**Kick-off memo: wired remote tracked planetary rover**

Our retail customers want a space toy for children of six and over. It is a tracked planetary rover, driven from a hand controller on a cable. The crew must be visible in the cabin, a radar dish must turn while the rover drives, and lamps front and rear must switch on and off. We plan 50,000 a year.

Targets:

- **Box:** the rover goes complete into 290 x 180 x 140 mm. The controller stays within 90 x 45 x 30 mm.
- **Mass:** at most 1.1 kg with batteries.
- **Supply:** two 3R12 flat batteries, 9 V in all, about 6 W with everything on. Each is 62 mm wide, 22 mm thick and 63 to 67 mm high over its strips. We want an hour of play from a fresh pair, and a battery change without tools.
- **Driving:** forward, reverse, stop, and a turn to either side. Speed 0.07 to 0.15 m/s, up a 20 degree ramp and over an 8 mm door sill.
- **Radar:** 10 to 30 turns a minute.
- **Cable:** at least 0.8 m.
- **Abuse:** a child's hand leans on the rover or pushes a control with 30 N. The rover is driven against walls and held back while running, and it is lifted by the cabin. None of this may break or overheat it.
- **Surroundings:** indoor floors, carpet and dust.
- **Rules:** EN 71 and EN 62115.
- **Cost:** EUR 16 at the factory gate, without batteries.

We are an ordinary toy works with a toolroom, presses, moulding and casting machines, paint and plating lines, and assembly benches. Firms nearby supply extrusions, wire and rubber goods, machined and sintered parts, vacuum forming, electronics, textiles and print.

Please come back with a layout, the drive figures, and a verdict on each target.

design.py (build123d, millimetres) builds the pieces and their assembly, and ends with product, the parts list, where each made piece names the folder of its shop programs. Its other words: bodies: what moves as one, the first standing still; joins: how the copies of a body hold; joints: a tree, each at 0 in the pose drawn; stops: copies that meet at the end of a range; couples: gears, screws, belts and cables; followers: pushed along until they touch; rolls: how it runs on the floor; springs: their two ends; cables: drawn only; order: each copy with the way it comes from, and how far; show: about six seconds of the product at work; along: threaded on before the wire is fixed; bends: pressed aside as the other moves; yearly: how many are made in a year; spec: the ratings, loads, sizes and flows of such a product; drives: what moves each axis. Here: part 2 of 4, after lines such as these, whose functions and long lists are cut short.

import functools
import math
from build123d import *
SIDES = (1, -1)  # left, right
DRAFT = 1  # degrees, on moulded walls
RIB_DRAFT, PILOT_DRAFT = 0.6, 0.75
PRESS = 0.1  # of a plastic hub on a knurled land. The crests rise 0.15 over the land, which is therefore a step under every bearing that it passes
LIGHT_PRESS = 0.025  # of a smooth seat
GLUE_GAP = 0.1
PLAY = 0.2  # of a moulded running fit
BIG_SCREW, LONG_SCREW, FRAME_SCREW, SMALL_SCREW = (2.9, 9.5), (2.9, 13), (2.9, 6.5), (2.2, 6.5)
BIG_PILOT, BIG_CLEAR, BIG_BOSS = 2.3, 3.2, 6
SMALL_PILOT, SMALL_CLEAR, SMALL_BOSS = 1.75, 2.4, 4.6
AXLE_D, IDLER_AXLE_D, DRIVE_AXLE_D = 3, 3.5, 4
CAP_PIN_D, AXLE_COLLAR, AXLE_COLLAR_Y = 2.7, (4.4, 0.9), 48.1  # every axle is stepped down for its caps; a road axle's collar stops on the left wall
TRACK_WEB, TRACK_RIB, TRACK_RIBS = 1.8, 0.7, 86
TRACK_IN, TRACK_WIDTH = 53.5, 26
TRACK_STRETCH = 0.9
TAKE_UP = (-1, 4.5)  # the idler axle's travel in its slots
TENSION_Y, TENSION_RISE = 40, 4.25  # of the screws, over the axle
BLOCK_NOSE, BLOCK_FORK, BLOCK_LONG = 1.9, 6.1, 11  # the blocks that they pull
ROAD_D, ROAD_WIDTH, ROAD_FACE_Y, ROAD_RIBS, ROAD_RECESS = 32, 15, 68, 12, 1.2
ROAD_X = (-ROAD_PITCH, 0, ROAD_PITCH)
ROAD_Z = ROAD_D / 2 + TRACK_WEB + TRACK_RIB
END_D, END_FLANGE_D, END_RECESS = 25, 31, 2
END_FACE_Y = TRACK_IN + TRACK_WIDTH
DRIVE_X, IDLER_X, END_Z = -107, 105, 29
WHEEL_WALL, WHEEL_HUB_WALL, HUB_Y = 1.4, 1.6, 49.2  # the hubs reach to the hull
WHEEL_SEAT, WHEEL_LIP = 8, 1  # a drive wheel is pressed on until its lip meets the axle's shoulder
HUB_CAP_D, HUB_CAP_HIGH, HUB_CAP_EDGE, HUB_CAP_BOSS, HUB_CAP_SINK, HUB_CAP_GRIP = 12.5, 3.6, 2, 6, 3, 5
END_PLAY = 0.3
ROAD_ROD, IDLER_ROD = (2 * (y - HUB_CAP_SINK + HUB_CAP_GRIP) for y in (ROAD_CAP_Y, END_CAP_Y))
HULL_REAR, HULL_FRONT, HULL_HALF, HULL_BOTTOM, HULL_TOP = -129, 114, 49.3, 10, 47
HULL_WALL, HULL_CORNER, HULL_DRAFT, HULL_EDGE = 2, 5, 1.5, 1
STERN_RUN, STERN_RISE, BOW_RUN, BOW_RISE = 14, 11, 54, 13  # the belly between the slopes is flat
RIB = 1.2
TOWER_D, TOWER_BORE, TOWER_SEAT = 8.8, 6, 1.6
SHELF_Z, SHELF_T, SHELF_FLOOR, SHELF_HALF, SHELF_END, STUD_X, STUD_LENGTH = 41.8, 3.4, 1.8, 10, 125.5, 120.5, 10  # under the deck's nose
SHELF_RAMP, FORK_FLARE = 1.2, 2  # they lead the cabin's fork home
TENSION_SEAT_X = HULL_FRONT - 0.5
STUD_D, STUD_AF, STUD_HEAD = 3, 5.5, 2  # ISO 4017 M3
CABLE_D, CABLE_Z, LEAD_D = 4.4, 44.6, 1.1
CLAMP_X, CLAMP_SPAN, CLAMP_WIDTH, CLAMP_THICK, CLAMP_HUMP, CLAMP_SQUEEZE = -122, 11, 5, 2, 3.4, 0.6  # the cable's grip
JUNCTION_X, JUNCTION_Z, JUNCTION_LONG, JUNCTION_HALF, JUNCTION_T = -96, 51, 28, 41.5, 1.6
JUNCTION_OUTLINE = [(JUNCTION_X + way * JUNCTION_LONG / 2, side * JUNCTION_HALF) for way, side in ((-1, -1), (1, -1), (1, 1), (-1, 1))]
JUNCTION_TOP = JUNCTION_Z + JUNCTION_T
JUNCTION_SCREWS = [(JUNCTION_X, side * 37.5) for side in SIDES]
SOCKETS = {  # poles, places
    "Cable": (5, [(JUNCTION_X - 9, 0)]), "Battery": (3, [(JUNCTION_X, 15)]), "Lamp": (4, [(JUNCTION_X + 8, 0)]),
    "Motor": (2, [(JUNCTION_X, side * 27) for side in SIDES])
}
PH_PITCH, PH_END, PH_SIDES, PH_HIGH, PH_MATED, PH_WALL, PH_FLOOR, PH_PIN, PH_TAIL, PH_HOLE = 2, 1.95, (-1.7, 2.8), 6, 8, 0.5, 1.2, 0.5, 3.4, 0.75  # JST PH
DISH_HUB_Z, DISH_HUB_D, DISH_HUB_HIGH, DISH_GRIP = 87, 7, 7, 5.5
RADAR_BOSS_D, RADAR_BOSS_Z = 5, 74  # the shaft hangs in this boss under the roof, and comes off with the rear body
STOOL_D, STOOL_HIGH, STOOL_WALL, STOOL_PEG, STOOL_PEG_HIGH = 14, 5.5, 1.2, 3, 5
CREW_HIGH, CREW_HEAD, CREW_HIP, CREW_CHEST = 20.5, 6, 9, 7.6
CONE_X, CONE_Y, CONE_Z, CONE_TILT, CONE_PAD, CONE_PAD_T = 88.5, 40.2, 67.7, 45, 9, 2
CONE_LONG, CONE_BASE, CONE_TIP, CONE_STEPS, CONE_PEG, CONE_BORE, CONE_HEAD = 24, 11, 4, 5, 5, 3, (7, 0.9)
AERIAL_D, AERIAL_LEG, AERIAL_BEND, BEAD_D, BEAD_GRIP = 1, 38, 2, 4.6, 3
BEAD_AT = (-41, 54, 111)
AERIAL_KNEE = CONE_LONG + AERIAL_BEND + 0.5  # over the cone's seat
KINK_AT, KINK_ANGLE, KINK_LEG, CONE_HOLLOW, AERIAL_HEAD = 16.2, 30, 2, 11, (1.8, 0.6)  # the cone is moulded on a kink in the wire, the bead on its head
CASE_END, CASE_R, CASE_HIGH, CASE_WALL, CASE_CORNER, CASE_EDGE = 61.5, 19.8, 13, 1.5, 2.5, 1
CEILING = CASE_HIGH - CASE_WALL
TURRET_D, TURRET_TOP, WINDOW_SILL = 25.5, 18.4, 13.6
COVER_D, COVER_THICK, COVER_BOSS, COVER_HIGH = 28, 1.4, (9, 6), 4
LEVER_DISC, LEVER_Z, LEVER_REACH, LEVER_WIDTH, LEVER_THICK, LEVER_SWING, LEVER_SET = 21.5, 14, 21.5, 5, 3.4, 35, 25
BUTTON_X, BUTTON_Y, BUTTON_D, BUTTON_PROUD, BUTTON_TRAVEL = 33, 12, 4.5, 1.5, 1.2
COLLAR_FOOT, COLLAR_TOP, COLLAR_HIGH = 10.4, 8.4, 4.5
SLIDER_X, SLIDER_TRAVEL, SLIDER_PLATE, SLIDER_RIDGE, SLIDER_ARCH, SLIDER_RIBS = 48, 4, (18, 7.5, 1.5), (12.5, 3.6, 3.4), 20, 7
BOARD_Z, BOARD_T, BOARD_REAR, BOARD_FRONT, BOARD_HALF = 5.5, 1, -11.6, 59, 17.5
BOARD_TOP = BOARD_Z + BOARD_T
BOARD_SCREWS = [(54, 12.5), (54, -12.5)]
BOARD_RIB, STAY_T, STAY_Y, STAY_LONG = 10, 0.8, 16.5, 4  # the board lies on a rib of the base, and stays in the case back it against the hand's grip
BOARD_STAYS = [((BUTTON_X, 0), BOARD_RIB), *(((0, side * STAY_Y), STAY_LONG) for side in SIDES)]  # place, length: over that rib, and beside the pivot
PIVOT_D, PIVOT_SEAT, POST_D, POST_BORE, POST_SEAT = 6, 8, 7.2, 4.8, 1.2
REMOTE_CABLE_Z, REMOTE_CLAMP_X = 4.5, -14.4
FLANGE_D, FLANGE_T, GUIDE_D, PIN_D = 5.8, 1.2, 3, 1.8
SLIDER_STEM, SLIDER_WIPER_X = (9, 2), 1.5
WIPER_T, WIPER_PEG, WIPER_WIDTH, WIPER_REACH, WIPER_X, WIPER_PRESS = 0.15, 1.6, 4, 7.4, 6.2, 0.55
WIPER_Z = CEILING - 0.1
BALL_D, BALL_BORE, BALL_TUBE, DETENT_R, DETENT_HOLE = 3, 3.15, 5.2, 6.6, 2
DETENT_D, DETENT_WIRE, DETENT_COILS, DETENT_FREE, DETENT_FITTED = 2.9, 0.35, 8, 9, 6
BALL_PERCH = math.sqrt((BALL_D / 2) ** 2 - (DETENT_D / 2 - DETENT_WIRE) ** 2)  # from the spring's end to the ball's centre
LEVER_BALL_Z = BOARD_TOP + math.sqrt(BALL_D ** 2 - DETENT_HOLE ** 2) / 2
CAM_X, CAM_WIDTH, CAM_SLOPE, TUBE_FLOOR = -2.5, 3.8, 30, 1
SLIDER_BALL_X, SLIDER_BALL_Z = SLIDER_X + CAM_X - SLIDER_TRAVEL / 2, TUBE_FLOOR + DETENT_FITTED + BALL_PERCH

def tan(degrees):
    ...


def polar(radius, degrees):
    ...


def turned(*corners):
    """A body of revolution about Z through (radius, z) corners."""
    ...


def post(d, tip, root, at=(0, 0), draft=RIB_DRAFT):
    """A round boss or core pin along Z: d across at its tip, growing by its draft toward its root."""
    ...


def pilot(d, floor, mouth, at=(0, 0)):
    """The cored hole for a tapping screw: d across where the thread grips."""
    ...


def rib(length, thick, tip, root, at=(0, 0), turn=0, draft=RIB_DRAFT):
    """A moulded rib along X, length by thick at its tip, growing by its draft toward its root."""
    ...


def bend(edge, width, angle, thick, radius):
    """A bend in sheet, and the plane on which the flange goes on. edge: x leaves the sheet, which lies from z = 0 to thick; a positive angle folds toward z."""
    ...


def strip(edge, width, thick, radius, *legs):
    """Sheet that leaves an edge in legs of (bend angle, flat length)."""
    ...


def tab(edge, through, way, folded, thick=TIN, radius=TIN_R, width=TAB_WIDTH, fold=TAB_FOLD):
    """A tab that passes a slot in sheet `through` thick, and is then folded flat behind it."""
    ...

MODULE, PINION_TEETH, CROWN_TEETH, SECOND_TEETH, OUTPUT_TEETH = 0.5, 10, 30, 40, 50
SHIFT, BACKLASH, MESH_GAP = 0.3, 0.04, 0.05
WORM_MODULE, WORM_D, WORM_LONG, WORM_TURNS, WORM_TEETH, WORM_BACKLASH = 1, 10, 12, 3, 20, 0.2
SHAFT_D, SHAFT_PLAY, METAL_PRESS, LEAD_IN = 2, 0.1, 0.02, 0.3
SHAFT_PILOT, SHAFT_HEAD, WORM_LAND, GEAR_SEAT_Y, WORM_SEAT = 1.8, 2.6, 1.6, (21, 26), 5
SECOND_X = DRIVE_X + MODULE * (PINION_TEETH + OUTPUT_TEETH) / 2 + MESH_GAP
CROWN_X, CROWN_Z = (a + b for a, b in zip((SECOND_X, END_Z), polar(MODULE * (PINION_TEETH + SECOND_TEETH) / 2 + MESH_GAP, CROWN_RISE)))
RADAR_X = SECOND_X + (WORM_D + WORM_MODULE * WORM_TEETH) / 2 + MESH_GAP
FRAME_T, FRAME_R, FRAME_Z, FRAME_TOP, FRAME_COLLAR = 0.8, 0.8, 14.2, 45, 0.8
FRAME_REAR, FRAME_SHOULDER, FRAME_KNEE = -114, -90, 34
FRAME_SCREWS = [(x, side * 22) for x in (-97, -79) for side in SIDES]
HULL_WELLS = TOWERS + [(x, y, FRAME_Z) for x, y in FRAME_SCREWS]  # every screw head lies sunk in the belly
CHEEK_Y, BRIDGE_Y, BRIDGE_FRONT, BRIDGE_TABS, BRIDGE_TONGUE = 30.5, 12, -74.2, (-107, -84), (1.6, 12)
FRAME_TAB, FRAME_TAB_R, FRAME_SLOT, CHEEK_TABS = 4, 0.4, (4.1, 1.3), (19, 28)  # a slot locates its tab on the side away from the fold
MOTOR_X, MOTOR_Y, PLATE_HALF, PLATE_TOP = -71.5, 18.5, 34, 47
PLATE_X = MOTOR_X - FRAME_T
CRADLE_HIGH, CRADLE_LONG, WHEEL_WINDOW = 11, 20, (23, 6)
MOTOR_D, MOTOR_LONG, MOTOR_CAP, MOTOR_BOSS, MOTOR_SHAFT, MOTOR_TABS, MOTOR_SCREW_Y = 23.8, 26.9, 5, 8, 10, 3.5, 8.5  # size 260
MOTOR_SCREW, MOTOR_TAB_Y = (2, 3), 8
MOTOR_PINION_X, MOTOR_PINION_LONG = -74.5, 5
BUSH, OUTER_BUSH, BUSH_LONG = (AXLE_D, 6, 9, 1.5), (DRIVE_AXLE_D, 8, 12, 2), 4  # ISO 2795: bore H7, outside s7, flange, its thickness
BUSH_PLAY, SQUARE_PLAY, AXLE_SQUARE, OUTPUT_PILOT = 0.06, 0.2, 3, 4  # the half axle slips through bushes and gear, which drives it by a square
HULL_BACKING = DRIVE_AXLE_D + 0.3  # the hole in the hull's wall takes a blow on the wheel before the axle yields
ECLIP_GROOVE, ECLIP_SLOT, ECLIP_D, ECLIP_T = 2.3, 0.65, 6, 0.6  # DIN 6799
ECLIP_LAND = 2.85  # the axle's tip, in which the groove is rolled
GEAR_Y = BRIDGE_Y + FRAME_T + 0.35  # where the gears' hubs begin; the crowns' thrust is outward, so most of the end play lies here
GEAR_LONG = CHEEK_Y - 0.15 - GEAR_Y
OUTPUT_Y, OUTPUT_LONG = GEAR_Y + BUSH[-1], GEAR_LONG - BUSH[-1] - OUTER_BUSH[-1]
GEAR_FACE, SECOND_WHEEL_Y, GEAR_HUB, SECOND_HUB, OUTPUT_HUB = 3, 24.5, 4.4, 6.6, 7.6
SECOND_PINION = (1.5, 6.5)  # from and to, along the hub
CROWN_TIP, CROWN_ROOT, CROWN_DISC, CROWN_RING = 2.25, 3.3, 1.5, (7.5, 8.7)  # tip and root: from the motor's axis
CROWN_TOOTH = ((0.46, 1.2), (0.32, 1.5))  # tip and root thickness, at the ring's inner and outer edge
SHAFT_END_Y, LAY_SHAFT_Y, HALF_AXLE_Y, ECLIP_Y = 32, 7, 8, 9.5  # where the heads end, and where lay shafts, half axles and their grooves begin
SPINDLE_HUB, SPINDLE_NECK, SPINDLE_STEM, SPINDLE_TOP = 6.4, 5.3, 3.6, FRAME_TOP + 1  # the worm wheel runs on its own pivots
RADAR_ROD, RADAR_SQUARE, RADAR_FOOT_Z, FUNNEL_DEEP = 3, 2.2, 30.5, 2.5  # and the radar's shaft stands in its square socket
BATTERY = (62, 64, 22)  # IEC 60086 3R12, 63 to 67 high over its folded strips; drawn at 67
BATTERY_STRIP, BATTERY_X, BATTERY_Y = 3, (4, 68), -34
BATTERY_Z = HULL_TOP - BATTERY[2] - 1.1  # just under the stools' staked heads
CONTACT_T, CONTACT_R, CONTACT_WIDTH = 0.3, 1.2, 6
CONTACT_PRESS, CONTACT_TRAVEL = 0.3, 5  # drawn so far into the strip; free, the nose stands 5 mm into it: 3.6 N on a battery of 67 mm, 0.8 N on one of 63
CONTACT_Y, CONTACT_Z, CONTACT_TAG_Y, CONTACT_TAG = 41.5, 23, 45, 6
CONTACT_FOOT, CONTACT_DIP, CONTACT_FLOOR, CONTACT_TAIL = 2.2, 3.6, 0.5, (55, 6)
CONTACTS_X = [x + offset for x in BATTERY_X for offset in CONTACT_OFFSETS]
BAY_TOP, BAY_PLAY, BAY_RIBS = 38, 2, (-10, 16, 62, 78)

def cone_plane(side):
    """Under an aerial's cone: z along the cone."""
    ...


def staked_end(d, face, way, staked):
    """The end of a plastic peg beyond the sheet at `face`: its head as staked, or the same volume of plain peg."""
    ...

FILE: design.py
def make_crew_figure():
    """Seated on z = 0, looking along +x, with its hands on its knees."""
    head, hip, chest = CREW_HEAD / 2, CREW_HIP / 2, CREW_CHEST / 2
    neck = CREW_HIGH - CREW_HEAD + 0.6
    with BuildPart() as figure:
        with BuildSketch(Plane.XZ):
            with BuildLine():
                Polyline((1.8, neck + 0.5), (0, neck + 0.5), (0, 0), (hip, 0))
                Spline((hip, 0), (hip - 0.3, 4), (chest, 9), (chest - 0.3, 12.5), (1.8, neck + 0.5))
            make_face()
        revolve(axis=Axis.Z)
        with Locations((0.3, 0, CREW_HIGH - head)):
            Sphere(head, rotation=(90, 0, 0))
        with BuildSketch(Plane.XZ) as legs:
            Polygon((1, 0.2), (7.6, 0.2), (7.6, -4), (10.4, -4), (10.4, 3.6), (1, 4.4), align=None)
            fillet(legs.vertices().group_by(Axis.X)[-1], 1.3)
        extrude(amount=3.4, both=True, taper=4)
        with BuildSketch(Plane.XZ) as arms:
            Polygon((-1.4, 12.6), (-0.8, 6), (7.6, 3), (8.4, 5), (2, 8), (1.6, 12.6), align=None)
            fillet(arms.vertices(), 0.9)
        extrude(amount=4.8, both=True, taper=4)
        add(
            turned(
                (0, 0), ((STOOL_PEG + 0.5) / 2, 0), ((STOOL_PEG + GLUE_GAP) / 2, 0.4), ((STOOL_PEG + GLUE_GAP) / 2, STOOL_PEG_HIGH + PLAY), (1.35, 12),
                (0.9, CREW_HIGH - 2.2), (0, CREW_HIGH - 2.2)
            ),
            mode=Mode.SUBTRACT
        )
    return figure.part


def make_aerial_cone(staked=True):
    """Moulded on the aerial. Its hollow peg passes the canopy's pad, and is flared behind it with a hot tool."""
    rise, shrink = CONE_LONG / CONE_STEPS, (CONE_BASE - CONE_TIP - 0.6) / 2 / (CONE_STEPS - 1)
    steps = [corner for k in range(CONE_STEPS) for corner in ((CONE_BASE / 2 - k * shrink, k * rise), (CONE_BASE / 2 - k * shrink - 0.3, (k + 1) * rise))]
    peg, hollow, head = (CONE_PEG + 2 * LIGHT_PRESS) / 2, CONE_BORE / 2, CONE_HEAD[0] / 2
    end = -CONE_PAD_T - CONE_HEAD[1] * (1 if staked else (head ** 2 - hollow ** 2) / (peg ** 2 - hollow ** 2))
    foot = [(head, end), (head, -CONE_PAD_T), (peg, -CONE_PAD_T)] if staked else [(peg, end)]
    with BuildPart() as cone:
        add(turned((hollow, -CONE_PAD_T), (hollow, end), *foot, (peg, 0), *steps, (0, CONE_LONG), (0, CONE_HOLLOW), (hollow - 0.3, CONE_HOLLOW)))
        with Locations((0, 0, AERIAL_KNEE)):
            add(make_aerial(), mode=Mode.SUBTRACT)
    return cone.part


def aerial_frame(side):
    """At the aerial's bend: -z down the cone, x toward the bead. Also the long leg's direction and length in that frame."""
    base = cone_plane(side)
    knee = base.from_local_coords((0, 0, AERIAL_KNEE))
    reach = Vector(BEAD_AT[0], side * BEAD_AT[1], BEAD_AT[2]) - knee
    frame = Plane(knee, reach - base.z_dir * reach.dot(base.z_dir), base.z_dir)
    return frame, frame.to_local_coords(knee + reach).normalized(), reach.length


def aerial_corners():
    """From the end in the cabin, through the kink and the knee, to the end in the bead."""
    _, way, length = aerial_frame(1)
    run, out = polar(KINK_LEG + AERIAL_BEND * (tan(KINK_ANGLE / 2) + tan(KINK_ANGLE)), KINK_ANGLE)
    kink = KINK_AT - AERIAL_KNEE
    corners = [(0, 0, -AERIAL_LEG), (0, 0, kink - run), (out, 0, kink), (0, 0, kink + run), (0, 0, 0), way * (length + BEAD_GRIP - BEAD_D / 2)]
    return [Vector(corner) for corner in corners]


def make_aerial():
    *_, knee, end = corners = aerial_corners()
    with BuildPart() as wire:
        with BuildLine() as path:
            FilletPolyline(*corners, radius=AERIAL_BEND)
        with BuildSketch(Plane.XY.offset(-AERIAL_LEG)):
            Circle(AERIAL_D / 2)
        sweep(path=path.line)
        with BuildSketch(Plane(end, z_dir=knee - end)):
            Circle(AERIAL_HEAD[0] / 2)
        extrude(amount=AERIAL_HEAD[1])
    return wire.part


def bead_room(length):
    """What the aerial's headed end takes up, about the bead's centre."""
    end, (head, high) = BEAD_GRIP - BEAD_D / 2, AERIAL_HEAD
    return turned((0, end), (head / 2, end), (head / 2, end - high), (AERIAL_D / 2, end - high), (AERIAL_D / 2, -length), (0, -length))


def make_aerial_bead():
    with BuildPart() as bead:
        Sphere(BEAD_D / 2)
        add(bead_room(BEAD_D), mode=Mode.SUBTRACT)
    return bead.part


# ---------------------------------------------------------------- wheels and tracks; their z runs outward along the axle, from the hull


def wheel_hub(face, axle, driven=False):
    """The hub up to the web at `face`, with the well for the cap's boss.
    A free wheel's bore has a waist where two core pins meet; a driven one's has a lip and a straight seat, and is relieved beyond it."""
    well, hub, floor = (HUB_CAP_BOSS + 0.6) / 2, axle / 2 + WHEEL_HUB_WALL, face - HUB_CAP_SINK
    if driven:
        seat, lip, shoulder = (DRIVE_AXLE_D - BUSH_PLAY - PRESS) / 2, (CAP_PIN_D + 0.3) / 2, floor - WHEEL_LIP
        r, waist = (DRIVE_AXLE_D + PLAY) / 2, shoulder - WHEEL_SEAT - 0.5
        outer = [(lip, floor), (lip, shoulder), (seat, shoulder), (seat, shoulder - WHEEL_SEAT)]
    else:
        r, waist = (axle + PLAY) / 2, floor / 2
        outer = [(r + waist * tan(RIB_DRAFT), floor)]
    inner = r + waist * tan(RIB_DRAFT)
    return turned(
        (inner + 0.4, 0), (hub, 0), (hub + floor * tan(RIB_DRAFT), floor - WHEEL_WALL - 1), (well + WHEEL_WALL - 0.1, floor - 1), (well + WHEEL_WALL, face),
        (well, face), (well, floor), *outer, (r, waist), (inner, 0.4)
    )


def wheel_drum(d, start, end, recess):
    """Tread and web, open toward the hull."""
    r, lean, face = d / 2, (end - start) * tan(0.55), end - recess
    well = (HUB_CAP_BOSS + 0.6) / 2
    return turned(
        (r + lean / 2, start), (r - lean / 2, end - 0.3), (r - lean / 2 - 0.3, end), (r - WHEEL_WALL, end), (r - WHEEL_WALL - 0.3, face), (well, face),
        (well, face - WHEEL_WALL), (r - WHEEL_WALL - lean / 2 - 0.6, face - WHEEL_WALL), (r - WHEEL_WALL - lean / 2, face - WHEEL_WALL - 0.6),
        (r - WHEEL_WALL + lean / 2, start)
    )


def make_road_wheel():
    end = ROAD_FACE_Y - HUB_Y
    face, first, last = end - ROAD_RECESS, HUB_CAP_D / 2 + 0.6, ROAD_D / 2 - WHEEL_WALL + 0.1
    with BuildPart() as wheel:
        add(wheel_drum(ROAD_D, end - ROAD_WIDTH, end, ROAD_RECESS))
        add(wheel_hub(face, AXLE_D))
        with BuildSketch(Plane.XY.offset(face)), PolarLocations((first + last) / 2, ROAD_RIBS):
            Rectangle(last - first, 0.8)
        extrude(amount=0.6, taper=10)
    return wheel.part


def end_wheel(driven):
    """A drum as wide as the track, with a guide flange on the inner side."""
    start, end = TRACK_IN - HUB_Y - 0.1, END_FACE_Y - HUB_Y
    root, rim = END_D / 2 - 0.5, END_FLANGE_D / 2
    with BuildPart() as wheel:
        add(wheel_drum(END_D, start - WHEEL_WALL, end, END_RECESS))
        add(wheel_hub(end - END_RECESS, DRIVE_AXLE_D if driven else IDLER_AXLE_D, driven))
        add(turned((root, start - WHEEL_WALL), (rim, start - WHEEL_WALL), (rim, start - 0.4), (rim - 1, start), (root, start)))
    return wheel.part


def make_idler_wheel():
    return end_wheel(driven=False)


def make_drive_wheel():
    return end_wheel(driven=True)


def make_hub_cap():
    r, boss, bore = HUB_CAP_D / 2, HUB_CAP_BOSS / 2, (CAP_PIN_D - PRESS) / 2
    floor = HUB_CAP_GRIP - HUB_CAP_SINK
    with BuildPart() as cap:
        with BuildSketch(Plane.XZ):
            with BuildLine():
                TangentArc((0, HUB_CAP_HIGH), (r - 0.1, HUB_CAP_EDGE), tangent=(1, 0))
                Polyline(
                    (0, HUB_CAP_HIGH), (0, floor), (bore, floor), (bore, 0.4 - HUB_CAP_SINK), (bore + 0.4, -HUB_CAP_SINK), (boss - 0.1, -HUB_CAP_SINK),
                    (boss, floor - 0.2), (r - 1.3, HUB_CAP_EDGE - 0.8), (r - 1.2, 0), (r, 0), (r - 0.1, HUB_CAP_EDGE)
                )
            make_face()
        revolve(axis=Axis.Z)
    return cap.part


def track_outline(grow):
    """The band round the wheels, `grow` outside its running face, in the x and z of the vehicle."""
    end, road = END_D / 2 - TRACK_STRETCH + grow, ROAD_D / 2 + grow
    wheels = [((DRIVE_X, END_Z), end), ((ROAD_X[0], ROAD_Z), road), ((ROAD_X[-1], ROAD_Z), road), ((IDLER_X, END_Z), end)]
    normals = []
    for (a, ra), (b, rb) in zip(wheels, wheels[1:] + wheels[:1]):
        normals.append(math.degrees(math.atan2(b[1] - a[1], b[0] - a[0]) - math.acos((ra - rb) / math.dist(a, b))))
    with BuildSketch() as outline:
        with BuildLine():
            for k, (centre, r) in enumerate(wheels):
                arc = CenterArc(centre, r, normals[k - 1], (normals[k] - normals[k - 1]) % 360)
                following, radius = wheels[(k + 1) % len(wheels)]
                Line(arc @ 1, Vector(*following) + Vector(*polar(radius, normals[k])))
        make_face()
    return outline.sketch


def make_track():
    path = track_outline(TRACK_WEB).wire()
    ribs = [Location(Plane(path @ (k / TRACK_RIBS), path % (k / TRACK_RIBS), (0, 0, 1))) for k in range(TRACK_RIBS)]
    with BuildPart() as track:
        with BuildSketch():
            add(track_outline(TRACK_WEB))
            with Locations(*ribs):
                Polygon((-2.2, 0.3), (-0.4, -TRACK_RIB), (0.4, -TRACK_RIB), (2.2, 0.3), align=None)
            add(track_outline(0), mode=Mode.SUBTRACT)
        extrude(amount=TRACK_WIDTH / 2, both=True)
    return track.part


# ---------------------------------------------------------------- hull


def hull_floor(x, inset=HULL_WALL):
    """Height of the hull's bottom at x, `inset` above its outside."""
    return HULL_BOTTOM + inset + max(0, (x - HULL_FRONT + BOW_RUN) * BOW_RISE / BOW_RUN, (HULL_REAR + STERN_RUN - x) * STERN_RISE / STERN_RUN)


@functools.cache
def hull_form(inset=0.0):
    """The tub's outer form, or the room `inset` inside it."""
    stern, bow = math.hypot(1, STERN_RISE / STERN_RUN), math.hypot(1, BOW_RISE / BOW_RUN)
    bottom = HULL_BOTTOM + inset
    with BuildPart() as form:
        with BuildSketch(Plane.XY.offset(HULL_TOP)), Locations(((HULL_REAR + HULL_FRONT) / 2, 0)):
            RectangleRounded(HULL_FRONT - HULL_REAR - 2 * inset, 2 * (HULL_HALF - inset), HULL_CORNER - inset)
        extrude(amount=-HULL_TOP, taper=HULL_DRAFT)
        with BuildSketch(Plane.XZ) as side:
            heel = HULL_REAR + STERN_RUN + inset * (stern - 1) * STERN_RUN / STERN_RISE
            toe = HULL_FRONT - BOW_RUN - inset * (bow - 1) * BOW_RUN / BOW_RISE
            Polygon(
                (heel - 2 * STERN_RUN, bottom + 2 * STERN_RISE), (heel, bottom), (toe, bottom), (toe + 2 * BOW_RUN, bottom + 2 * BOW_RISE),
                (toe + 2 * BOW_RUN, 2 * HULL_TOP), (heel - 2 * STERN_RUN, 2 * HULL_TOP), align=None
            )
            fillet(side.vertices().group_by(Axis.Y)[0], HULL_CORNER - inset)
        extrude(amount=2 * HULL_HALF, both=True, mode=Mode.INTERSECT)
    return form.part


def clamp_seat(x, cable_z, root):
    """Two posts and the saddle between them, for a cable clamp."""
    top = cable_z + CABLE_D / 2 - CLAMP_SQUEEZE
    return [*(post(SMALL_BOSS, top, root, (x, side * CLAMP_SPAN / 2)) for side in SIDES), rib(CLAMP_SPAN, 1.4, cable_z - CABLE_D / 2, root, (x, 0), 90)]


def axle_holes(side, length):
    """What a slide leaves in one side wall: holes with the collars' seats for the road axles, the backing of the half axle, the idler axle's slot."""
    start = HULL_HALF - HULL_CORNER - 0.3
    hole = lambda x, z, *corners: on_axle(x, 0, z, side) * turned((0, start), *corners, (corners[-1][0], start + length), (0, start + length))
    road, seat, backing = (AXLE_D - LIGHT_PRESS) / 2, (AXLE_COLLAR[0] + PLAY) / 2, HULL_BACKING / 2
    holes = [hole(x, ROAD_Z, (road, start), (road, AXLE_COLLAR_Y - PLAY), (road + PLAY, AXLE_COLLAR_Y), (seat, AXLE_COLLAR_Y)) for x in ROAD_X]
    holes.append(hole(DRIVE_X, END_Z, (backing, start), (backing, HULL_HALF - 0.8), (backing + 0.4, HULL_HALF - 0.4)))
    with BuildPart() as slot:
        with BuildSketch(Plane((IDLER_X + sum(TAKE_UP) / 2, side * start, END_Z), (1, 0, 0), (0, side, 0))):
            SlotCenterToCenter(TAKE_UP[1] - TAKE_UP[0], IDLER_AXLE_D + 0.05)
        extrude(amount=length, taper=-RIB_DRAFT)
    return [*holes, slot.part]


def tension_plane(side):
    """Under the head of a tension screw: z forward."""
    return Plane((TENSION_SEAT_X, side * TENSION_Y, END_Z + TENSION_RISE), (0, 1, 0), (1, 0, 0))


def tension_hole(side, length):
    return tension_plane(side) * turned((0, -3), (BIG_CLEAR / 2, -3), (BIG_CLEAR / 2, 0), (BIG_BOSS / 2, 0), (BIG_BOSS / 2, length), (0, length))


@functools.cache
def make_hull():
    deep = BATTERY[1]
    clamp_top = CABLE_Z + CABLE_D / 2 - CLAMP_SQUEEZE
    with BuildPart() as fittings:
        for x, y, top in HULL_WELLS:
            add(post(TOWER_D, top, HULL_BOTTOM, (x, y)))
        add(clamp_seat(CLAMP_X, CABLE_Z, HULL_BOTTOM))
        add([post(BIG_BOSS, JUNCTION_Z, HULL_BOTTOM, at) for at in JUNCTION_SCREWS])
        for side in SIDES:  # the clamp's posts are tied to the stern
            add(rib(5, RIB, clamp_top - 0.5, HULL_BOTTOM, (CLAMP_X - 4, side * CLAMP_SPAN / 2)))
        for x in CONTACTS_X:  # a post, and two ears that keep the contact from turning
            add([post(SMALL_BOSS, CONTACT_Z, HULL_BOTTOM, (x, CONTACT_Y)), rib(CONTACT_WIDTH + 2 * RIB, 1.6, CONTACT_Z + RIB, HULL_BOTTOM, (x, CONTACT_Y))])
            add(rib(CONTACT_WIDTH + 0.1, 2, CONTACT_Z, CONTACT_Z + 2 * RIB, (x, CONTACT_Y)), mode=Mode.SUBTRACT)
        bay, middle = BATTERY_X[1] - BATTERY_X[0], sum(BATTERY_X) / 2  # the battery bay
        for x, top in [(middle + k * bay, BAY_TOP) for k in (-1, 0, 1)] + [(x, BATTERY_Z) for x in BAY_RIBS]:
            add(rib(deep + RIB + BAY_PLAY, RIB, top, HULL_BOTTOM, (x, BATTERY_Y + (deep + BAY_PLAY) / 2), 90))
        add(rib(2 * bay + RIB + 1, RIB, BAY_TOP + 1, HULL_BOTTOM, (middle, BATTERY_Y - RIB / 2 - 0.2)))
        add(rib(2 * bay + RIB + 1, RIB, BATTERY_Z + 4, HULL_BOTTOM, (middle, BATTERY_Y + deep + BAY_PLAY + RIB / 2)))
        for x in CONTACTS_X:  # the leaves swing through its left wall
            add(rib(CONTACT_WIDTH + 1, 2 * RIB, CONTACT_Z - 3, BAY_TOP, (x, BATTERY_Y + deep + BAY_PLAY + RIB / 2)), mode=Mode.SUBTRACT)
    with BuildPart() as hull:
        add(hull_form())
        chamfer(hull.edges().group_by(Axis.Z)[-1], HULL_EDGE)
        add(hull_form(HULL_WALL), mode=Mode.SUBTRACT)
        add(fittings.part & (hull_form(HULL_WALL / 2) + Pos(0, 0, HULL_TOP) * Box(
            -2 * HULL_REAR, 2 * HULL_HALF, HULL_TOP, align=(Align.CENTER, Align.CENTER, Align.MIN), mode=Mode.PRIVATE
        )))
        for x, y, top in HULL_WELLS:
            add(post(TOWER_BORE, top - TOWER_SEAT, HULL_BOTTOM - 1, (x, y)), mode=Mode.SUBTRACT)
            add(post(BIG_CLEAR, top, top - TOWER_SEAT, (x, y), 0), mode=Mode.SUBTRACT)
        for side in SIDES:
            at = (CLAMP_X, side * CLAMP_SPAN / 2)
            add(pilot(SMALL_PILOT, clamp_top - SMALL_SCREW[1] + 1, clamp_top, at), mode=Mode.SUBTRACT)
            add(post(2.4, clamp_top - SMALL_SCREW[1] - 0.5, HULL_BOTTOM, at), mode=Mode.SUBTRACT)
        for at in JUNCTION_SCREWS:
            add(pilot(SMALL_PILOT, JUNCTION_TOP - SMALL_SCREW[1] - 0.6, JUNCTION_Z, at), mode=Mode.SUBTRACT)
            add(post(3.2, JUNCTION_TOP - SMALL_SCREW[1] - 2, HULL_BOTTOM, at), mode=Mode.SUBTRACT)
        for x in CONTACTS_X:
            add(pilot(SMALL_PILOT, min(hull_floor(x), CONTACT_Z - SMALL_SCREW[1] - 0.4), CONTACT_Z, (x, CONTACT_Y)), mode=Mode.SUBTRACT)
        for x in ROAD_X[1:]:  # the bay's walls are open where the axles pass
            add(rib(AXLE_D + 1, deep + 10, ROAD_Z - AXLE_D, HULL_TOP, (x, BATTERY_Y + deep / 2)), mode=Mode.SUBTRACT)
        for side in SIDES:
            add([*axle_holes(side, 2 * HULL_CORNER), tension_hole(side, 1)], mode=Mode.SUBTRACT)
        with BuildSketch(Plane.YZ.offset(HULL_REAR)), Locations((0, CABLE_Z)):  # the cable's notch, open at the top
            r = (CABLE_D + PLAY) / 2
            Circle(r)
            Polygon((-r, 0), (r, 0), (r + 20 * tan(DRAFT), 20), (-r - 20 * tan(DRAFT), 20), align=None)
        extrude(amount=3, both=True, mode=Mode.SUBTRACT)
        # the shelf with the cabin's stud
        with Locations((HULL_FRONT, 0, SHELF_Z + HULL_WALL)):  # the bow is lower, so that the cabin's tabs and lugs pass
            add(rib(2 * HULL_CORNER, 2 * (HULL_HALF - HULL_WALL - 0.8), 0, HULL_TOP - SHELF_Z), mode=Mode.SUBTRACT)
        with BuildSketch(Plane.XY.offset(SHELF_Z)), Locations((HULL_FRONT - HULL_WALL, 0)):
            Rectangle(SHELF_END - HULL_FRONT + HULL_WALL, 2 * SHELF_HALF - 1, align=(Align.MIN, Align.CENTER))
        extrude(amount=SHELF_T, taper=DRAFT)
        chamfer(hull.edges().sort_by(Axis.X)[-1], SHELF_RAMP)
        with BuildSketch(Plane.XY.offset(SHELF_Z + SHELF_FLOOR)), Locations((STUD_X, 0)):  # the deck keeps the stud's head in its pocket
            RegularPolygon(STUD_AF / 2 - LIGHT_PRESS, 6, major_radius=False)
        extrude(amount=STUD_HEAD, mode=Mode.SUBTRACT)
        with Locations((STUD_X, 0, SHELF_Z + SHELF_FLOOR)):
            Hole((STUD_D + PLAY) / 2, SHELF_FLOOR)
    return hull.part


def make_cable_clamp():
    with BuildPart() as bar:
        with BuildSketch():
            SlotCenterToCenter(CLAMP_SPAN, CLAMP_WIDTH, rotation=90)
        extrude(amount=CLAMP_THICK, taper=DRAFT)
        add(rib(CLAMP_WIDTH - 0.4, CLAMP_SPAN - SMALL_BOSS, CLAMP_HUMP, CLAMP_THICK))
        with Locations(*((0, side * CLAMP_SPAN / 2, CLAMP_THICK) for side in SIDES)):
            Hole(SMALL_CLEAR / 2)
    return bar.part


def block_fork():
    with BuildPart() as slot:
        with BuildSketch(Plane.YZ):
            SlotCenterPoint((0, 0), (0, BLOCK_NOSE - 0.05), IDLER_AXLE_D + 0.1)
        extrude(amount=BIG_BOSS, both=True)
    return slot.part


def make_tension_block():
    """Its front lies on z = 0, and y is up: the fork takes the idler axle from behind, the boss takes the screw."""
    with BuildPart() as block:
        with BuildSketch(), Locations((0, TENSION_RISE / 2 - 0.2)):
            SlotCenterToCenter(TENSION_RISE + 0.4, BIG_BOSS, rotation=90)
        extrude(amount=BLOCK_FORK, taper=DRAFT)
        add(post(BIG_BOSS - 0.5, BLOCK_LONG, BLOCK_FORK, (0, TENSION_RISE)))
        add(block_fork(), mode=Mode.SUBTRACT)
        add(pilot(BIG_PILOT, BLOCK_LONG, 0, (0, TENSION_RISE)), mode=Mode.SUBTRACT)
    return block.part


def pin_outline(start, *steps):
    """The (radius, z) corners of a stepped pin with chamfered ends. steps: diameter, end, and the length of the cone that leads into the step."""
    corners = [(0, start), (steps[0][0] / 2 - LEAD_IN, start)]
    for d, end, cone in steps:
        corners += [(d / 2, start + cone), (d / 2, end)]
        start = end
    r, end = corners.pop()
    return corners + [(r, end - LEAD_IN), (r - LEAD_IN, end), (0, end)]


def rod_outline(length, d, *collar):
    shank = length / 2 - HUB_CAP_GRIP
    return pin_outline(-length / 2, (CAP_PIN_D, -shank, LEAD_IN), *collar, (d, shank - LEAD_IN, 0 if collar else LEAD_IN), (CAP_PIN_D, length / 2, LEAD_IN))


# Axles and shafts have their z along the vehicle's y, from its middle; the radar's shaft has the vehicle's z
GEAR_STEPS = [(SHAFT_D, GEAR_Y + GEAR_LONG, LEAD_IN), (SHAFT_HEAD, SHAFT_END_Y, 0)]
SQUARE_END_Y, WHEEL_SHOULDER_Y = OUTPUT_Y + OUTPUT_LONG - OUTPUT_PILOT, END_FACE_Y - END_RECESS - HUB_CAP_SINK - WHEEL_LIP
RADAR_TOP, RADAR_SQUARE_TOP = DISH_HUB_Z + DISH_GRIP, SPINDLE_TOP + 1
ROAD_AXLE = rod_outline(ROAD_ROD, AXLE_D, (AXLE_D, AXLE_COLLAR_Y, LEAD_IN), (AXLE_COLLAR[0], AXLE_COLLAR_Y + AXLE_COLLAR[1], 0))
IDLER_AXLE = rod_outline(IDLER_ROD, IDLER_AXLE_D)
HALF_AXLE = pin_outline(
    HALF_AXLE_Y, (ECLIP_LAND, ECLIP_Y + ECLIP_SLOT + 0.1, LEAD_IN), (AXLE_D - BUSH_PLAY, OUTPUT_Y, 0.1), (DRIVE_AXLE_D - BUSH_PLAY, WHEEL_SHOULDER_Y, 1),
    (CAP_PIN_D, IDLER_ROD / 2, 0)
)
LAY_SHAFT = pin_outline(LAY_SHAFT_Y, (SHAFT_PILOT, GEAR_SEAT_Y[0] - LEAD_IN, LEAD_IN), *GEAR_STEPS)
WORM_SHAFT = pin_outline(-WORM_LONG / 2, (WORM_LAND, WORM_SEAT - WORM_LONG / 2, LEAD_IN), (SHAFT_PILOT, GEAR_SEAT_Y[0] - LEAD_IN, 0), *GEAR_STEPS)
RADAR_SHAFT = pin_outline(RADAR_FOOT_Z, (RADAR_ROD - 1, RADAR_FOOT_Z + 0.4, LEAD_IN), (RADAR_ROD, RADAR_BOSS_Z - 0.5, 1), (SHAFT_D, RADAR_TOP, 0))


def squared(outline, across, start, end):
    """A pin with four flats on part of its length."""
    with BuildPart() as pin:
        add(turned(*outline))
        with BuildSketch(Plane.XY.offset(start)):
            Circle(across)
            Rectangle(across, across, mode=Mode.SUBTRACT)
        extrude(amount=end - start, mode=Mode.SUBTRACT)
    return pin.part


def make_road_axle():
    return turned(*ROAD_AXLE)


def make_idler_axle():
    return turned(*IDLER_AXLE)


def make_half_axle():
    with BuildPart() as axle:
        add(squared(HALF_AXLE, AXLE_SQUARE, OUTPUT_Y, SQUARE_END_Y))
        with BuildSketch(Plane.XY.offset(ECLIP_Y)):
            Circle(AXLE_D)
            Circle(ECLIP_GROOVE / 2, mode=Mode.SUBTRACT)
        extrude(amount=ECLIP_SLOT, mode=Mode.SUBTRACT)
    return axle.part


def make_lay_shaft():
    return turned(*LAY_SHAFT)


def make_worm_shaft():
    return turned(*WORM_SHAFT)


def make_radar_shaft():
    return squared(RADAR_SHAFT, RADAR_SQUARE, RADAR_FOOT_Z, RADAR_SQUARE_TOP)


def contact_leaf():
    """The slope and length of a battery contact's leaf, from its U to its nose at the middle of the battery's strip."""
    outer = CONTACT_R + CONTACT_T
    run = CONTACT_Y - CONTACT_FOOT - 2 * outer - CONTACT_R - CONTACT_FLOOR - (BATTERY_Y + BATTERY[1] + BATTERY_STRIP - CONTACT_PRESS)
    rise = BATTERY_Z + BATTERY[2] / 2 - (CONTACT_Z - CONTACT_R - CONTACT_DIP)
    return math.degrees(math.atan2(rise, run)), math.hypot(rise, run)


def make_battery_contact():
    """Its screw hole is the origin; toward -y it dips in a U, rises to its nose and leans back as a lead-in; the solder tag stands at +y."""
    outer = CONTACT_R + CONTACT_T
    with BuildPart() as contact:
        add(strip(
            Plane((0, 0, 0), (0, -1, 0), (0, 0, 1)), CONTACT_WIDTH, CONTACT_T, CONTACT_R, (0, CONTACT_FOOT), (-90, CONTACT_DIP), (90, CONTACT_FLOOR), contact_leaf(),
            CONTACT_TAIL
        ))
        add(
            strip(
                Plane((0, 0, 0), (0, 1, 0), (0, 0, 1)), CONTACT_WIDTH, CONTACT_T, CONTACT_R, (0, CONTACT_TAG_Y - CONTACT_Y - outer), (90, CONTACT_TAG - outer)
            )
        )
        with Locations((0, 0, CONTACT_T)):
            Hole(SMALL_CLEAR / 2, CONTACT_T)
    return contact.part


def poles(count, at=(0, 0)):
    """Where the pins of a socket stand, from the first."""
    return [(at[0], at[1] + (k - (count - 1) / 2) * PH_PITCH) for k in range(count)]


def make_junction_board():
    """In the vehicle's x and y."""
    with BuildPart() as board:
        with BuildSketch():
            Polygon(*JUNCTION_OUTLINE, align=None)
            with Locations(*JUNCTION_SCREWS):
                Circle(SMALL_CLEAR / 2, mode=Mode.SUBTRACT)
            with Locations(*(pin for count, places in SOCKETS.values() for at in places for pin in poles(count, at))):
                Circle(PH_HOLE / 2, mode=Mode.SUBTRACT)
        extrude(amount=JUNCTION_T)
    return board.part

# ---------------------------------------------------------------- gearbox


def cheek_outline(front, foot, bush, journal):
    """A side plate of the gear frame in the vehicle's x and z."""
    with BuildSketch() as outline:
        Polygon(
            (FRAME_REAR, foot), (front, foot), (front, FRAME_TOP - FRAME_T - FRAME_R), (FRAME_SHOULDER, FRAME_TOP - FRAME_T - FRAME_R),
            (FRAME_REAR, FRAME_KNEE + 1.5), align=None
        )
        with Locations((DRIVE_X, END_Z)):
            Circle(bush[1] / 2, mode=Mode.SUBTRACT)
        with Locations((SECOND_X, END_Z), (CROWN_X, CROWN_Z)):
            Circle((journal + SHAFT_PLAY) / 2, mode=Mode.SUBTRACT)
    return outline.sketch


def make_gear_frame(folded=True):
    flat, middle = CHEEK_Y - FRAME_R, (FRAME_REAR + PLATE_X) / 2
    with BuildPart() as frame:
        with BuildSketch(Plane.XY.offset(FRAME_Z)):
            with Locations((middle, 0)):
                Rectangle(PLATE_X - FRAME_REAR, 2 * flat)
            with Locations(*FRAME_SCREWS):
                Circle(BIG_PILOT / 2, mode=Mode.SUBTRACT)
            with Locations(*((x, side * (BRIDGE_Y + (FRAME_T - FRAME_TAB_R) / 2)) for x in BRIDGE_TABS for side in SIDES)):
                Rectangle(*FRAME_SLOT, mode=Mode.SUBTRACT)
            with Locations((RADAR_X, 0)):
                Circle((SHAFT_HEAD + SHAFT_PLAY) / 2, mode=Mode.SUBTRACT)
        extrude(amount=FRAME_T)
        with BuildSketch(Plane.XY.offset(FRAME_Z + FRAME_T)), Locations(*FRAME_SCREWS):  # plunged collars for the screws
            Circle((BIG_PILOT + FRAME_T) / 2)
            Circle(BIG_PILOT / 2, mode=Mode.SUBTRACT)
        extrude(amount=FRAME_COLLAR)
        for side in SIDES:
            add(bend(Plane((middle, side * flat, FRAME_Z), (0, side, 0), (0, 0, 1)), PLATE_X - FRAME_REAR, 90, FRAME_T, FRAME_R)[0])
            with BuildSketch(Plane.XZ.offset(-side * (CHEEK_Y + FRAME_T / 2))):
                add(cheek_outline(PLATE_X, FRAME_Z + FRAME_T + FRAME_R, OUTER_BUSH, SHAFT_HEAD))
            extrude(amount=FRAME_T / 2, both=True)
            for z in CHEEK_TABS:
                add(tab(Plane((PLATE_X, side * CHEEK_Y, z), (1, 0, 0), (0, side, 0)), FRAME_T, 1, folded, FRAME_T, FRAME_TAB_R, FRAME_TAB))
    return frame.part


def make_gear_bridge(folded=True):
    """The middle plates of the gearbox, joined over the radar's worm wheel."""
    flat, middle, foot = BRIDGE_Y - FRAME_R, (FRAME_SHOULDER + BRIDGE_FRONT) / 2, FRAME_Z + FRAME_T
    with BuildPart() as bridge:
        with BuildSketch(Plane.XY.offset(FRAME_TOP)):
            with Locations((middle, 0)):
                Rectangle(BRIDGE_FRONT - FRAME_SHOULDER, 2 * flat)
            with Locations((BRIDGE_FRONT, 0)):
                Rectangle(*BRIDGE_TONGUE, align=(Align.MIN, Align.CENTER))
            with Locations((RADAR_X, 0)):
                Circle((SPINDLE_NECK + PLAY) / 2, mode=Mode.SUBTRACT)
        extrude(amount=-FRAME_T)
        for side in SIDES:
            add(bend(Plane((middle, side * flat, FRAME_TOP), (0, side, 0), (0, 0, -1)), BRIDGE_FRONT - FRAME_SHOULDER, 90, FRAME_T, FRAME_R)[0])
            with BuildSketch(Plane.XZ.offset(-side * (BRIDGE_Y + FRAME_T / 2))):
                add(cheek_outline(BRIDGE_FRONT, foot, BUSH, SHAFT_PILOT))
            extrude(amount=FRAME_T / 2, both=True)
            for x in BRIDGE_TABS:
                add(tab(Plane((x, side * BRIDGE_Y, foot), (0, 0, -1), (0, side, 0)), FRAME_T, -1, folded, FRAME_T, FRAME_TAB_R, FRAME_TAB))
    return bridge.part


def make_motor_plate():
    """It carries both motors by their faces, and cradles their cans."""
    cradle = MOTOR_Y + MOTOR_D / 2 + 0.05 - FRAME_R
    foot, step = FRAME_Z + FRAME_T, CROWN_Z - CRADLE_HIGH / 2 - 1.2
    with BuildPart() as plate:
        with BuildSketch(Plane.YZ.offset(PLATE_X)):
            half = [(PLATE_HALF, foot), (PLATE_HALF, step), (cradle, step), (cradle, PLATE_TOP - 1.5), (cradle - 1.5, PLATE_TOP)]
            Polygon(*half, *((-y, z) for y, z in half[::-1]), align=None)
            with Locations((0, END_Z)):
                RectangleRounded(*WHEEL_WINDOW, 1, mode=Mode.SUBTRACT)
            for side in SIDES:
                with Locations((side * MOTOR_Y, CROWN_Z)):
                    Circle((MOTOR_BOSS + 0.1) / 2, mode=Mode.SUBTRACT)
                    with GridLocations(2 * MOTOR_SCREW_Y, 0, 2, 1):
                        Circle((MOTOR_SCREW[0] + 0.2) / 2, mode=Mode.SUBTRACT)
                with Locations(*((side * (CHEEK_Y + (FRAME_T + FRAME_TAB_R) / 2), z) for z in CHEEK_TABS)):
                    Rectangle(*FRAME_SLOT, rotation=90, mode=Mode.SUBTRACT)
        extrude(amount=FRAME_T)
        for side in SIDES:
            add(strip(Plane((PLATE_X, side * cradle, CROWN_Z), (0, side, 0), (1, 0, 0)), CRADLE_HIGH, FRAME_T, FRAME_R, (90, CRADLE_LONG)))
    return plate.part


@functools.cache
def gear_outline(teeth, shift, module=MODULE, backlash=BACKLASH):
    """Involute teeth of 20 degrees, the first on +x."""
    pitch, alpha = module * teeth / 2, math.radians(20)
    base, tip, root = pitch * math.cos(alpha), pitch + module * (1 + shift), pitch - module * (1.25 - shift)
    involute = lambda angle: math.tan(angle) - angle
    half = lambda r: math.degrees(
        (module * (math.pi / 2 + 2 * shift * math.tan(alpha)) - backlash) / 2 / pitch + involute(alpha) - involute(math.acos(min(base / r, 1)))
    )
    start = max(base, root)
    edges = []
    for k in range(teeth):
        at = lambda r, way, tooth=k: polar(r, 360 * tooth / teeth + way * half(r))
        for way in SIDES:
            edges.append(Edge.make_three_point_arc(at(start, way), at((start + tip) / 2, way), at(tip, way)))
            if start > root:
                edges.append(Edge.make_line(at(root, way), at(start, way)))
        edges += [Edge.make_line(at(tip, -1), at(tip, 1)), Edge.make_line(at(root, 1), at(root, -1, k + 1))]
    face = Face(Wire(edges))
    return face if face.normal_at().Z > 0 else -face


def seat_bore(d, start, low, high, end, step=0.06):
    """A plastic gear's bore: a straight seat for a knurled land d from `low` to `high`, then a step and draft toward both ends."""
    r = (d - PRESS) / 2
    mouth = lambda z, seat: [(r + step + abs(z - seat) * tan(DRAFT), z), (r + step, seat + math.copysign(0.2, z - seat))] * (abs(z - seat) > 0.2)
    return turned((0, start), *mouth(start, low), (r, low), (r, high), *mouth(end, high)[::-1], (0, end))


def gear_bore():
    return seat_bore(SHAFT_D, 0, *(y - GEAR_Y for y in GEAR_SEAT_Y), GEAR_LONG)


def make_motor_pinion():
    with BuildPart() as pinion:
        extrude(gear_outline(PINION_TEETH, SHIFT), MOTOR_PINION_LONG)
        with Locations(Plane.XY.rotated((180, 0, 0))):
            CounterSinkHole(SHAFT_D / 2, SHAFT_D / 2 + LEAD_IN, counter_sink_angle=90)
    return pinion.part


def make_crown_gear():
    """From the inner end of its hub: the crown's teeth, their disc, the pinion."""
    tip, root = MOTOR_Y + CROWN_TIP - GEAR_Y, MOTOR_Y + CROWN_ROOT - GEAR_Y
    with BuildPart() as tooth:
        for r, (thin, thick) in zip(CROWN_RING, CROWN_TOOTH):
            with BuildSketch(Plane.YZ.offset(r)):
                Polygon((-thin / 2, tip), (thin / 2, tip), (thick / 2, root), (-thick / 2, root), align=None)
        loft(ruled=True)
    with BuildPart() as crown:
        add(post(GEAR_HUB - 0.2, 0, root))
        add(post(2 * CROWN_RING[1] + 0.3, root + CROWN_DISC, root))
        with PolarLocations(0, CROWN_TEETH):
            add(tooth.part)
        extrude(Pos(0, 0, root + CROWN_DISC) * gear_outline(PINION_TEETH, SHIFT), GEAR_LONG - 2 - root - CROWN_DISC)
        add(post(GEAR_HUB - 0.45, GEAR_LONG, GEAR_LONG - 2))
        add(gear_bore(), mode=Mode.SUBTRACT)
    return crown.part


def make_second_gear():
    wheel = SECOND_WHEEL_Y - GEAR_Y
    with BuildPart() as gear:
        add(post(GEAR_HUB - 0.5, 0, SECOND_PINION[0], draft=2))
        extrude(Pos(0, 0, SECOND_PINION[0]) * gear_outline(PINION_TEETH, SHIFT), SECOND_PINION[1] - SECOND_PINION[0])
        add(post(SECOND_HUB - 0.2, SECOND_PINION[1], wheel, draft=2))
        extrude(Pos(0, 0, wheel) * gear_outline(SECOND_TEETH, -SHIFT), GEAR_FACE)
        add(post(SECOND_HUB, GEAR_LONG, wheel + GEAR_FACE, draft=2))
        add(gear_bore(), mode=Mode.SUBTRACT)
    return gear.part


def output_bore(start, end):
    """The square that drives the half axle, and the round mouth that pilots it, on whose floor the axle's shoulder stops."""
    with BuildPart() as bore:
        with BuildSketch(Plane.XY.offset(start)):
            Circle(DRIVE_AXLE_D / 2)
            Rectangle(AXLE_SQUARE + SQUARE_PLAY, AXLE_SQUARE + SQUARE_PLAY, mode=Mode.INTERSECT)
        extrude(amount=end - start)
        add(post(DRIVE_AXLE_D, OUTPUT_LONG - OUTPUT_PILOT, end, draft=0))
    return bore.part


def make_output_gear():
    with BuildPart() as gear:
        add(post(OUTPUT_HUB, 0, OUTPUT_LONG, draft=0))
        extrude(Pos(0, 0, 1) * gear_outline(OUTPUT_TEETH, -SHIFT), GEAR_FACE)
        add(output_bore(0, OUTPUT_LONG), mode=Mode.SUBTRACT)
        add(post(DRIVE_AXLE_D, OUTPUT_LONG - LEAD_IN, OUTPUT_LONG, draft=45), mode=Mode.SUBTRACT)
    return gear.part


def make_worm():
    """Single start, right hand, with blunt ends; centred on the origin, where its crest lies toward +x."""
    lead, end = math.pi * WORM_MODULE, BRIDGE_Y - 2 * PLAY
    tip, root = WORM_D / 2 + WORM_MODULE, WORM_D / 2 - 1.25 * WORM_MODULE
    half = lambda r: lead / 4 - WORM_BACKLASH / 2 - (r - WORM_D / 2) * tan(20)
    with BuildPart() as turn:
        with BuildLine() as helix:
            Helix(lead, lead, WORM_D / 2)
        with BuildSketch(Plane.XZ):
            Polygon((root - 0.3, -half(root - 0.3)), (tip, -half(tip)), (tip, half(tip)), (root - 0.3, half(root - 0.3)), align=None)
        sweep(path=helix.line, is_frenet=True)
    with BuildPart() as worm:
        Cylinder(root, WORM_LONG)
        with Locations(*(Pos(0, 0, (k - WORM_TURNS / 2) * lead) * Rot(0, 0, 180 * WORM_TURNS) for k in range(WORM_TURNS))):
            add(turn.part)
        add(post(GEAR_HUB + 0.6, WORM_LONG / 2, end, draft=0))
        add(seat_bore(WORM_LAND, -WORM_LONG / 2, -WORM_LONG / 2, WORM_SEAT - WORM_LONG / 2 - 0.2, end, 0.16), mode=Mode.SUBTRACT)
    return worm.part


def make_worm_wheel():
    """Its teeth are centred on z = 0. Its pivots run in frame and bridge, and a funnel leads the radar's shaft into its socket."""
    foot, shoulder, top = FRAME_Z + FRAME_T + 0.1 - END_Z, FRAME_TOP - FRAME_T - END_PLAY - END_Z, SPINDLE_TOP - END_Z
    socket = RADAR_SQUARE + SHAFT_PLAY
    with BuildPart() as wheel:
        extrude(gear_outline(WORM_TEETH, 0, WORM_MODULE, WORM_BACKLASH), GEAR_FACE / 2, both=True)
        add(post(SPINDLE_STEM, foot, -GEAR_FACE / 2))
        add(post(SHAFT_HEAD - SHAFT_PLAY, foot - 2, foot, draft=0))
        chamfer(wheel.edges().sort_by(Axis.Z)[0], LEAD_IN)
        add(post(SPINDLE_HUB, shoulder, GEAR_FACE / 2))
        add(post(SPINDLE_NECK, top, shoulder, draft=0))
        chamfer(wheel.edges().sort_by(Axis.Z)[-1], PLAY)
        add(rib(socket, socket, RADAR_FOOT_Z - END_Z, top), mode=Mode.SUBTRACT)
        add(post(socket, top - FUNNEL_DEEP, top, draft=20), mode=Mode.SUBTRACT)
    return wheel.part


# ---------------------------------------------------------------- controller


def case_outline(inset):
    r = CASE_R - inset
    with BuildSketch() as outline:
        Circle(r)
        Rectangle(CASE_END - inset, 2 * r, align=(Align.MIN, Align.CENTER))
        fillet(outline.vertices().group_by(Axis.X)[-1], CASE_CORNER - inset / 2)
    return outline.sketch


def case_form(inset):
    with BuildPart() as form:
        with BuildSketch():
            add(case_outline(inset))
        extrude(amount=CASE_HIGH - inset, taper=1.5)
        fillet(form.edges().group_by(Axis.Z)[-1], CASE_EDGE - inset / 3)
    return form.part


def remote_cable_notch(grow=0.0):
    """On Plane.YZ: the notch in the case's round end, open below."""
    r = (CABLE_D + PLAY) / 2 + grow
    with BuildSketch() as notch:
        with Locations((0, REMOTE_CABLE_Z)):
            Circle(r)
            Polygon((-r, 0), (-r - 0.1, -REMOTE_CABLE_Z - 1), (r + 0.1, -REMOTE_CABLE_Z - 1), (r, 0), align=None)
    return notch.sketch


def make_controller_case():
    buttons = [(BUTTON_X, side * BUTTON_Y) for side in SIDES]
    collar_top, inside = CASE_HIGH + COLLAR_HIGH, TURRET_D - 2 * CASE_WALL
    with BuildPart() as case:
        add(case_form(0))
        add(post(TURRET_D, TURRET_TOP, CASE_HIGH, draft=DRAFT))
        for at in buttons:
            add(Pos(*at) * turned(
                (0, collar_top), (COLLAR_TOP / 2 - 0.5, collar_top), (COLLAR_TOP / 2, collar_top - 0.5), (COLLAR_FOOT / 2, CASE_HIGH), (0, CASE_HIGH)
            ))
        add(case_form(CASE_WALL), mode=Mode.SUBTRACT)
        add(post(inside, TURRET_TOP, CEILING - 1, draft=DRAFT), mode=Mode.SUBTRACT)
        for at in buttons:
            add(post(FLANGE_D + 0.4, collar_top - CASE_WALL, CEILING, at, 8), mode=Mode.SUBTRACT)
            add(post(BUTTON_D + PLAY, collar_top, CEILING, at, 0), mode=Mode.SUBTRACT)
        with BuildSketch(Plane.XY.offset(WINDOW_SILL)):  # the window's jambs stop the lever
            jamb = LEVER_WIDTH / 2 + 0.05
            corners = [Vector(reach, way * jamb).rotate(Axis.Z, way * LEVER_SWING) for way, reach in ((-1, 5), (-1, 20), (1, 20), (1, 5))]
            Polygon(*corners, align=None)
        extrude(amount=TURRET_TOP - WINDOW_SILL + 1, taper=-RIB_DRAFT, mode=Mode.SUBTRACT)
        with BuildSketch(Plane.XY.offset(CASE_HIGH)), Locations((SLIDER_X - SLIDER_TRAVEL / 2, 0)):
            Rectangle(SLIDER_STEM[0] + SLIDER_TRAVEL + 0.05, SLIDER_STEM[1] + PLAY)
        extrude(amount=-CASE_WALL, mode=Mode.SUBTRACT)
        with BuildSketch(Plane.YZ.offset(-CASE_R)):
            add(remote_cable_notch())
        extrude(amount=3, both=True, mode=Mode.SUBTRACT)
        for at in BOARD_SCREWS:
            add(post(SMALL_BOSS, BOARD_TOP, CEILING, at))
            add(pilot(SMALL_PILOT, CEILING + 0.3, BOARD_TOP, at), mode=Mode.SUBTRACT)
        add([rib(length, STAY_T, BOARD_TOP, CEILING, at, 90) for at, length in BOARD_STAYS])
    return case.part


def make_controller_base():
    clamp_top = REMOTE_CABLE_Z + CABLE_D / 2 - CLAMP_SQUEEZE
    with BuildPart() as base:
        with BuildSketch():
            add(case_outline(CASE_WALL + 0.15))
        extrude(amount=CASE_WALL, taper=1.5)
        with Locations((CASE_WALL - CASE_R - 0.3, 0)):  # a tongue closes the cable's notch
            add(rib(2, CABLE_D - 0.1, REMOTE_CABLE_Z - CABLE_D / 2, 0))
        add(clamp_seat(REMOTE_CLAMP_X, REMOTE_CABLE_Z, CASE_WALL))
        add(post(PIVOT_SEAT, BOARD_Z, CASE_WALL))
        add(post(PIVOT_D - 0.3, TURRET_TOP, BOARD_Z, draft=PILOT_DRAFT))
        add(post(3.2, TURRET_TOP + COVER_HIGH - LONG_SCREW[1] - 2, 0, draft=4), mode=Mode.SUBTRACT)
        add(pilot(BIG_PILOT, TURRET_TOP + COVER_HIGH - LONG_SCREW[1] - 0.6, TURRET_TOP), mode=Mode.SUBTRACT)
        add(rib(RIB, BOARD_RIB, BOARD_Z, CASE_WALL, (BUTTON_X, 0)))
        add(post(BALL_TUBE, SLIDER_BALL_Z + PLAY, CASE_WALL, (SLIDER_BALL_X, 0)))  # the slider's detent
        add(post(BALL_BORE - 0.1, TUBE_FLOOR, SLIDER_BALL_Z + PLAY, (SLIDER_BALL_X, 0)), mode=Mode.SUBTRACT)
        for at in BOARD_SCREWS:
            add(post(POST_D, BOARD_Z, CASE_WALL, at))
            add(post(POST_BORE, BOARD_Z - POST_SEAT, 0, at), mode=Mode.SUBTRACT)
            add(post(SMALL_CLEAR, BOARD_Z, 0, at, 0), mode=Mode.SUBTRACT)
        for side in SIDES:
            add(pilot(SMALL_PILOT, clamp_top + CLAMP_THICK - SMALL_SCREW[1] - 0.6, clamp_top, (REMOTE_CLAMP_X, side * CLAMP_SPAN / 2)), mode=Mode.SUBTRACT)
    return base.part


def make_controller_cap():
    """It seats on the turret at z = 0."""
    r, (foot, top), spigot = COVER_D / 2, COVER_BOSS, TURRET_D / 2 - CASE_WALL - 0.1
    with BuildPart() as cap:
        add(turned(
            (BIG_CLEAR / 2, 0), (PIVOT_SEAT / 2, 0), (PIVOT_SEAT / 2 + 0.3, 0.7), (spigot - 1.4, 0.2), (spigot - 1.2, -0.7), (spigot - 0.2, -0.7), (spigot, 0),
            (r, 0), (r, COVER_THICK - 0.5), (r - 0.6, COVER_THICK), (foot / 2, COVER_THICK + 0.8), (top / 2, COVER_HIGH), (BIG_CLEAR / 2, COVER_HIGH)
        ))
    return cap.part


def wiper_peg(staked):
    """The peg under a face at z = 0 on which a wiper is staked, and the nib beside it that keeps the wiper from turning."""
    nib = rib(0.9, SLIDER_STEM[1] - 0.1, -0.6, 0, ((WIPER_WIDTH + 1) / 2, 0))
    return [post(WIPER_PEG, -WIPER_T, 0, draft=0), staked_end(WIPER_PEG, -WIPER_T, -1, staked), nib]


def make_lever(staked=True):
    """In the controller's heights, with its arm along +x. It carries a wiper fore and aft, and a detent's tube on each side."""
    foot, tubes = BOARD_TOP + END_PLAY, [(0, side * DETENT_R) for side in SIDES]
    with BuildPart() as lever:
        add(post(LEVER_DISC, LEVER_Z + 1.8, LEVER_Z))
        add(post(PIVOT_SEAT, foot, LEVER_Z))
        add(post(PIVOT_SEAT + 0.5, TURRET_TOP - 0.1, LEVER_Z + 1.8))
        with BuildPart() as arm:
            with BuildSketch(Plane.XY.offset(LEVER_Z)):
                with Locations((LEVER_DISC / 2 - 2, 0)):
                    Rectangle(LEVER_REACH - LEVER_DISC / 2 + 2, LEVER_WIDTH, align=(Align.MIN, Align.CENTER))
                fillet(vertices().group_by(Axis.X)[-1], 1.8)
            extrude(amount=LEVER_THICK, taper=DRAFT)
            fillet(arm.edges().group_by(Axis.Z)[-1].sort_by(Axis.X)[1:], 1.3)
        add(rib(2 * WIPER_X + WIPER_WIDTH + 2.2, 2.6, WIPER_Z, LEVER_Z))
        with Locations((0, 0, WIPER_Z)), PolarLocations(WIPER_X, 2):
            add(wiper_peg(staked))
        add([rib(BALL_TUBE - 1, 2 * DETENT_R, foot, LEVER_Z), *(post(BALL_TUBE, foot, LEVER_Z, at) for at in tubes)])
        add([post(BALL_BORE - 0.1, LEVER_BALL_Z + BALL_PERCH + DETENT_FITTED, foot, at) for at in tubes], mode=Mode.SUBTRACT)
        add(post(PIVOT_D - 0.3 + PLAY, TURRET_TOP, BOARD_TOP, draft=PILOT_DRAFT), mode=Mode.SUBTRACT)
    return lever.part
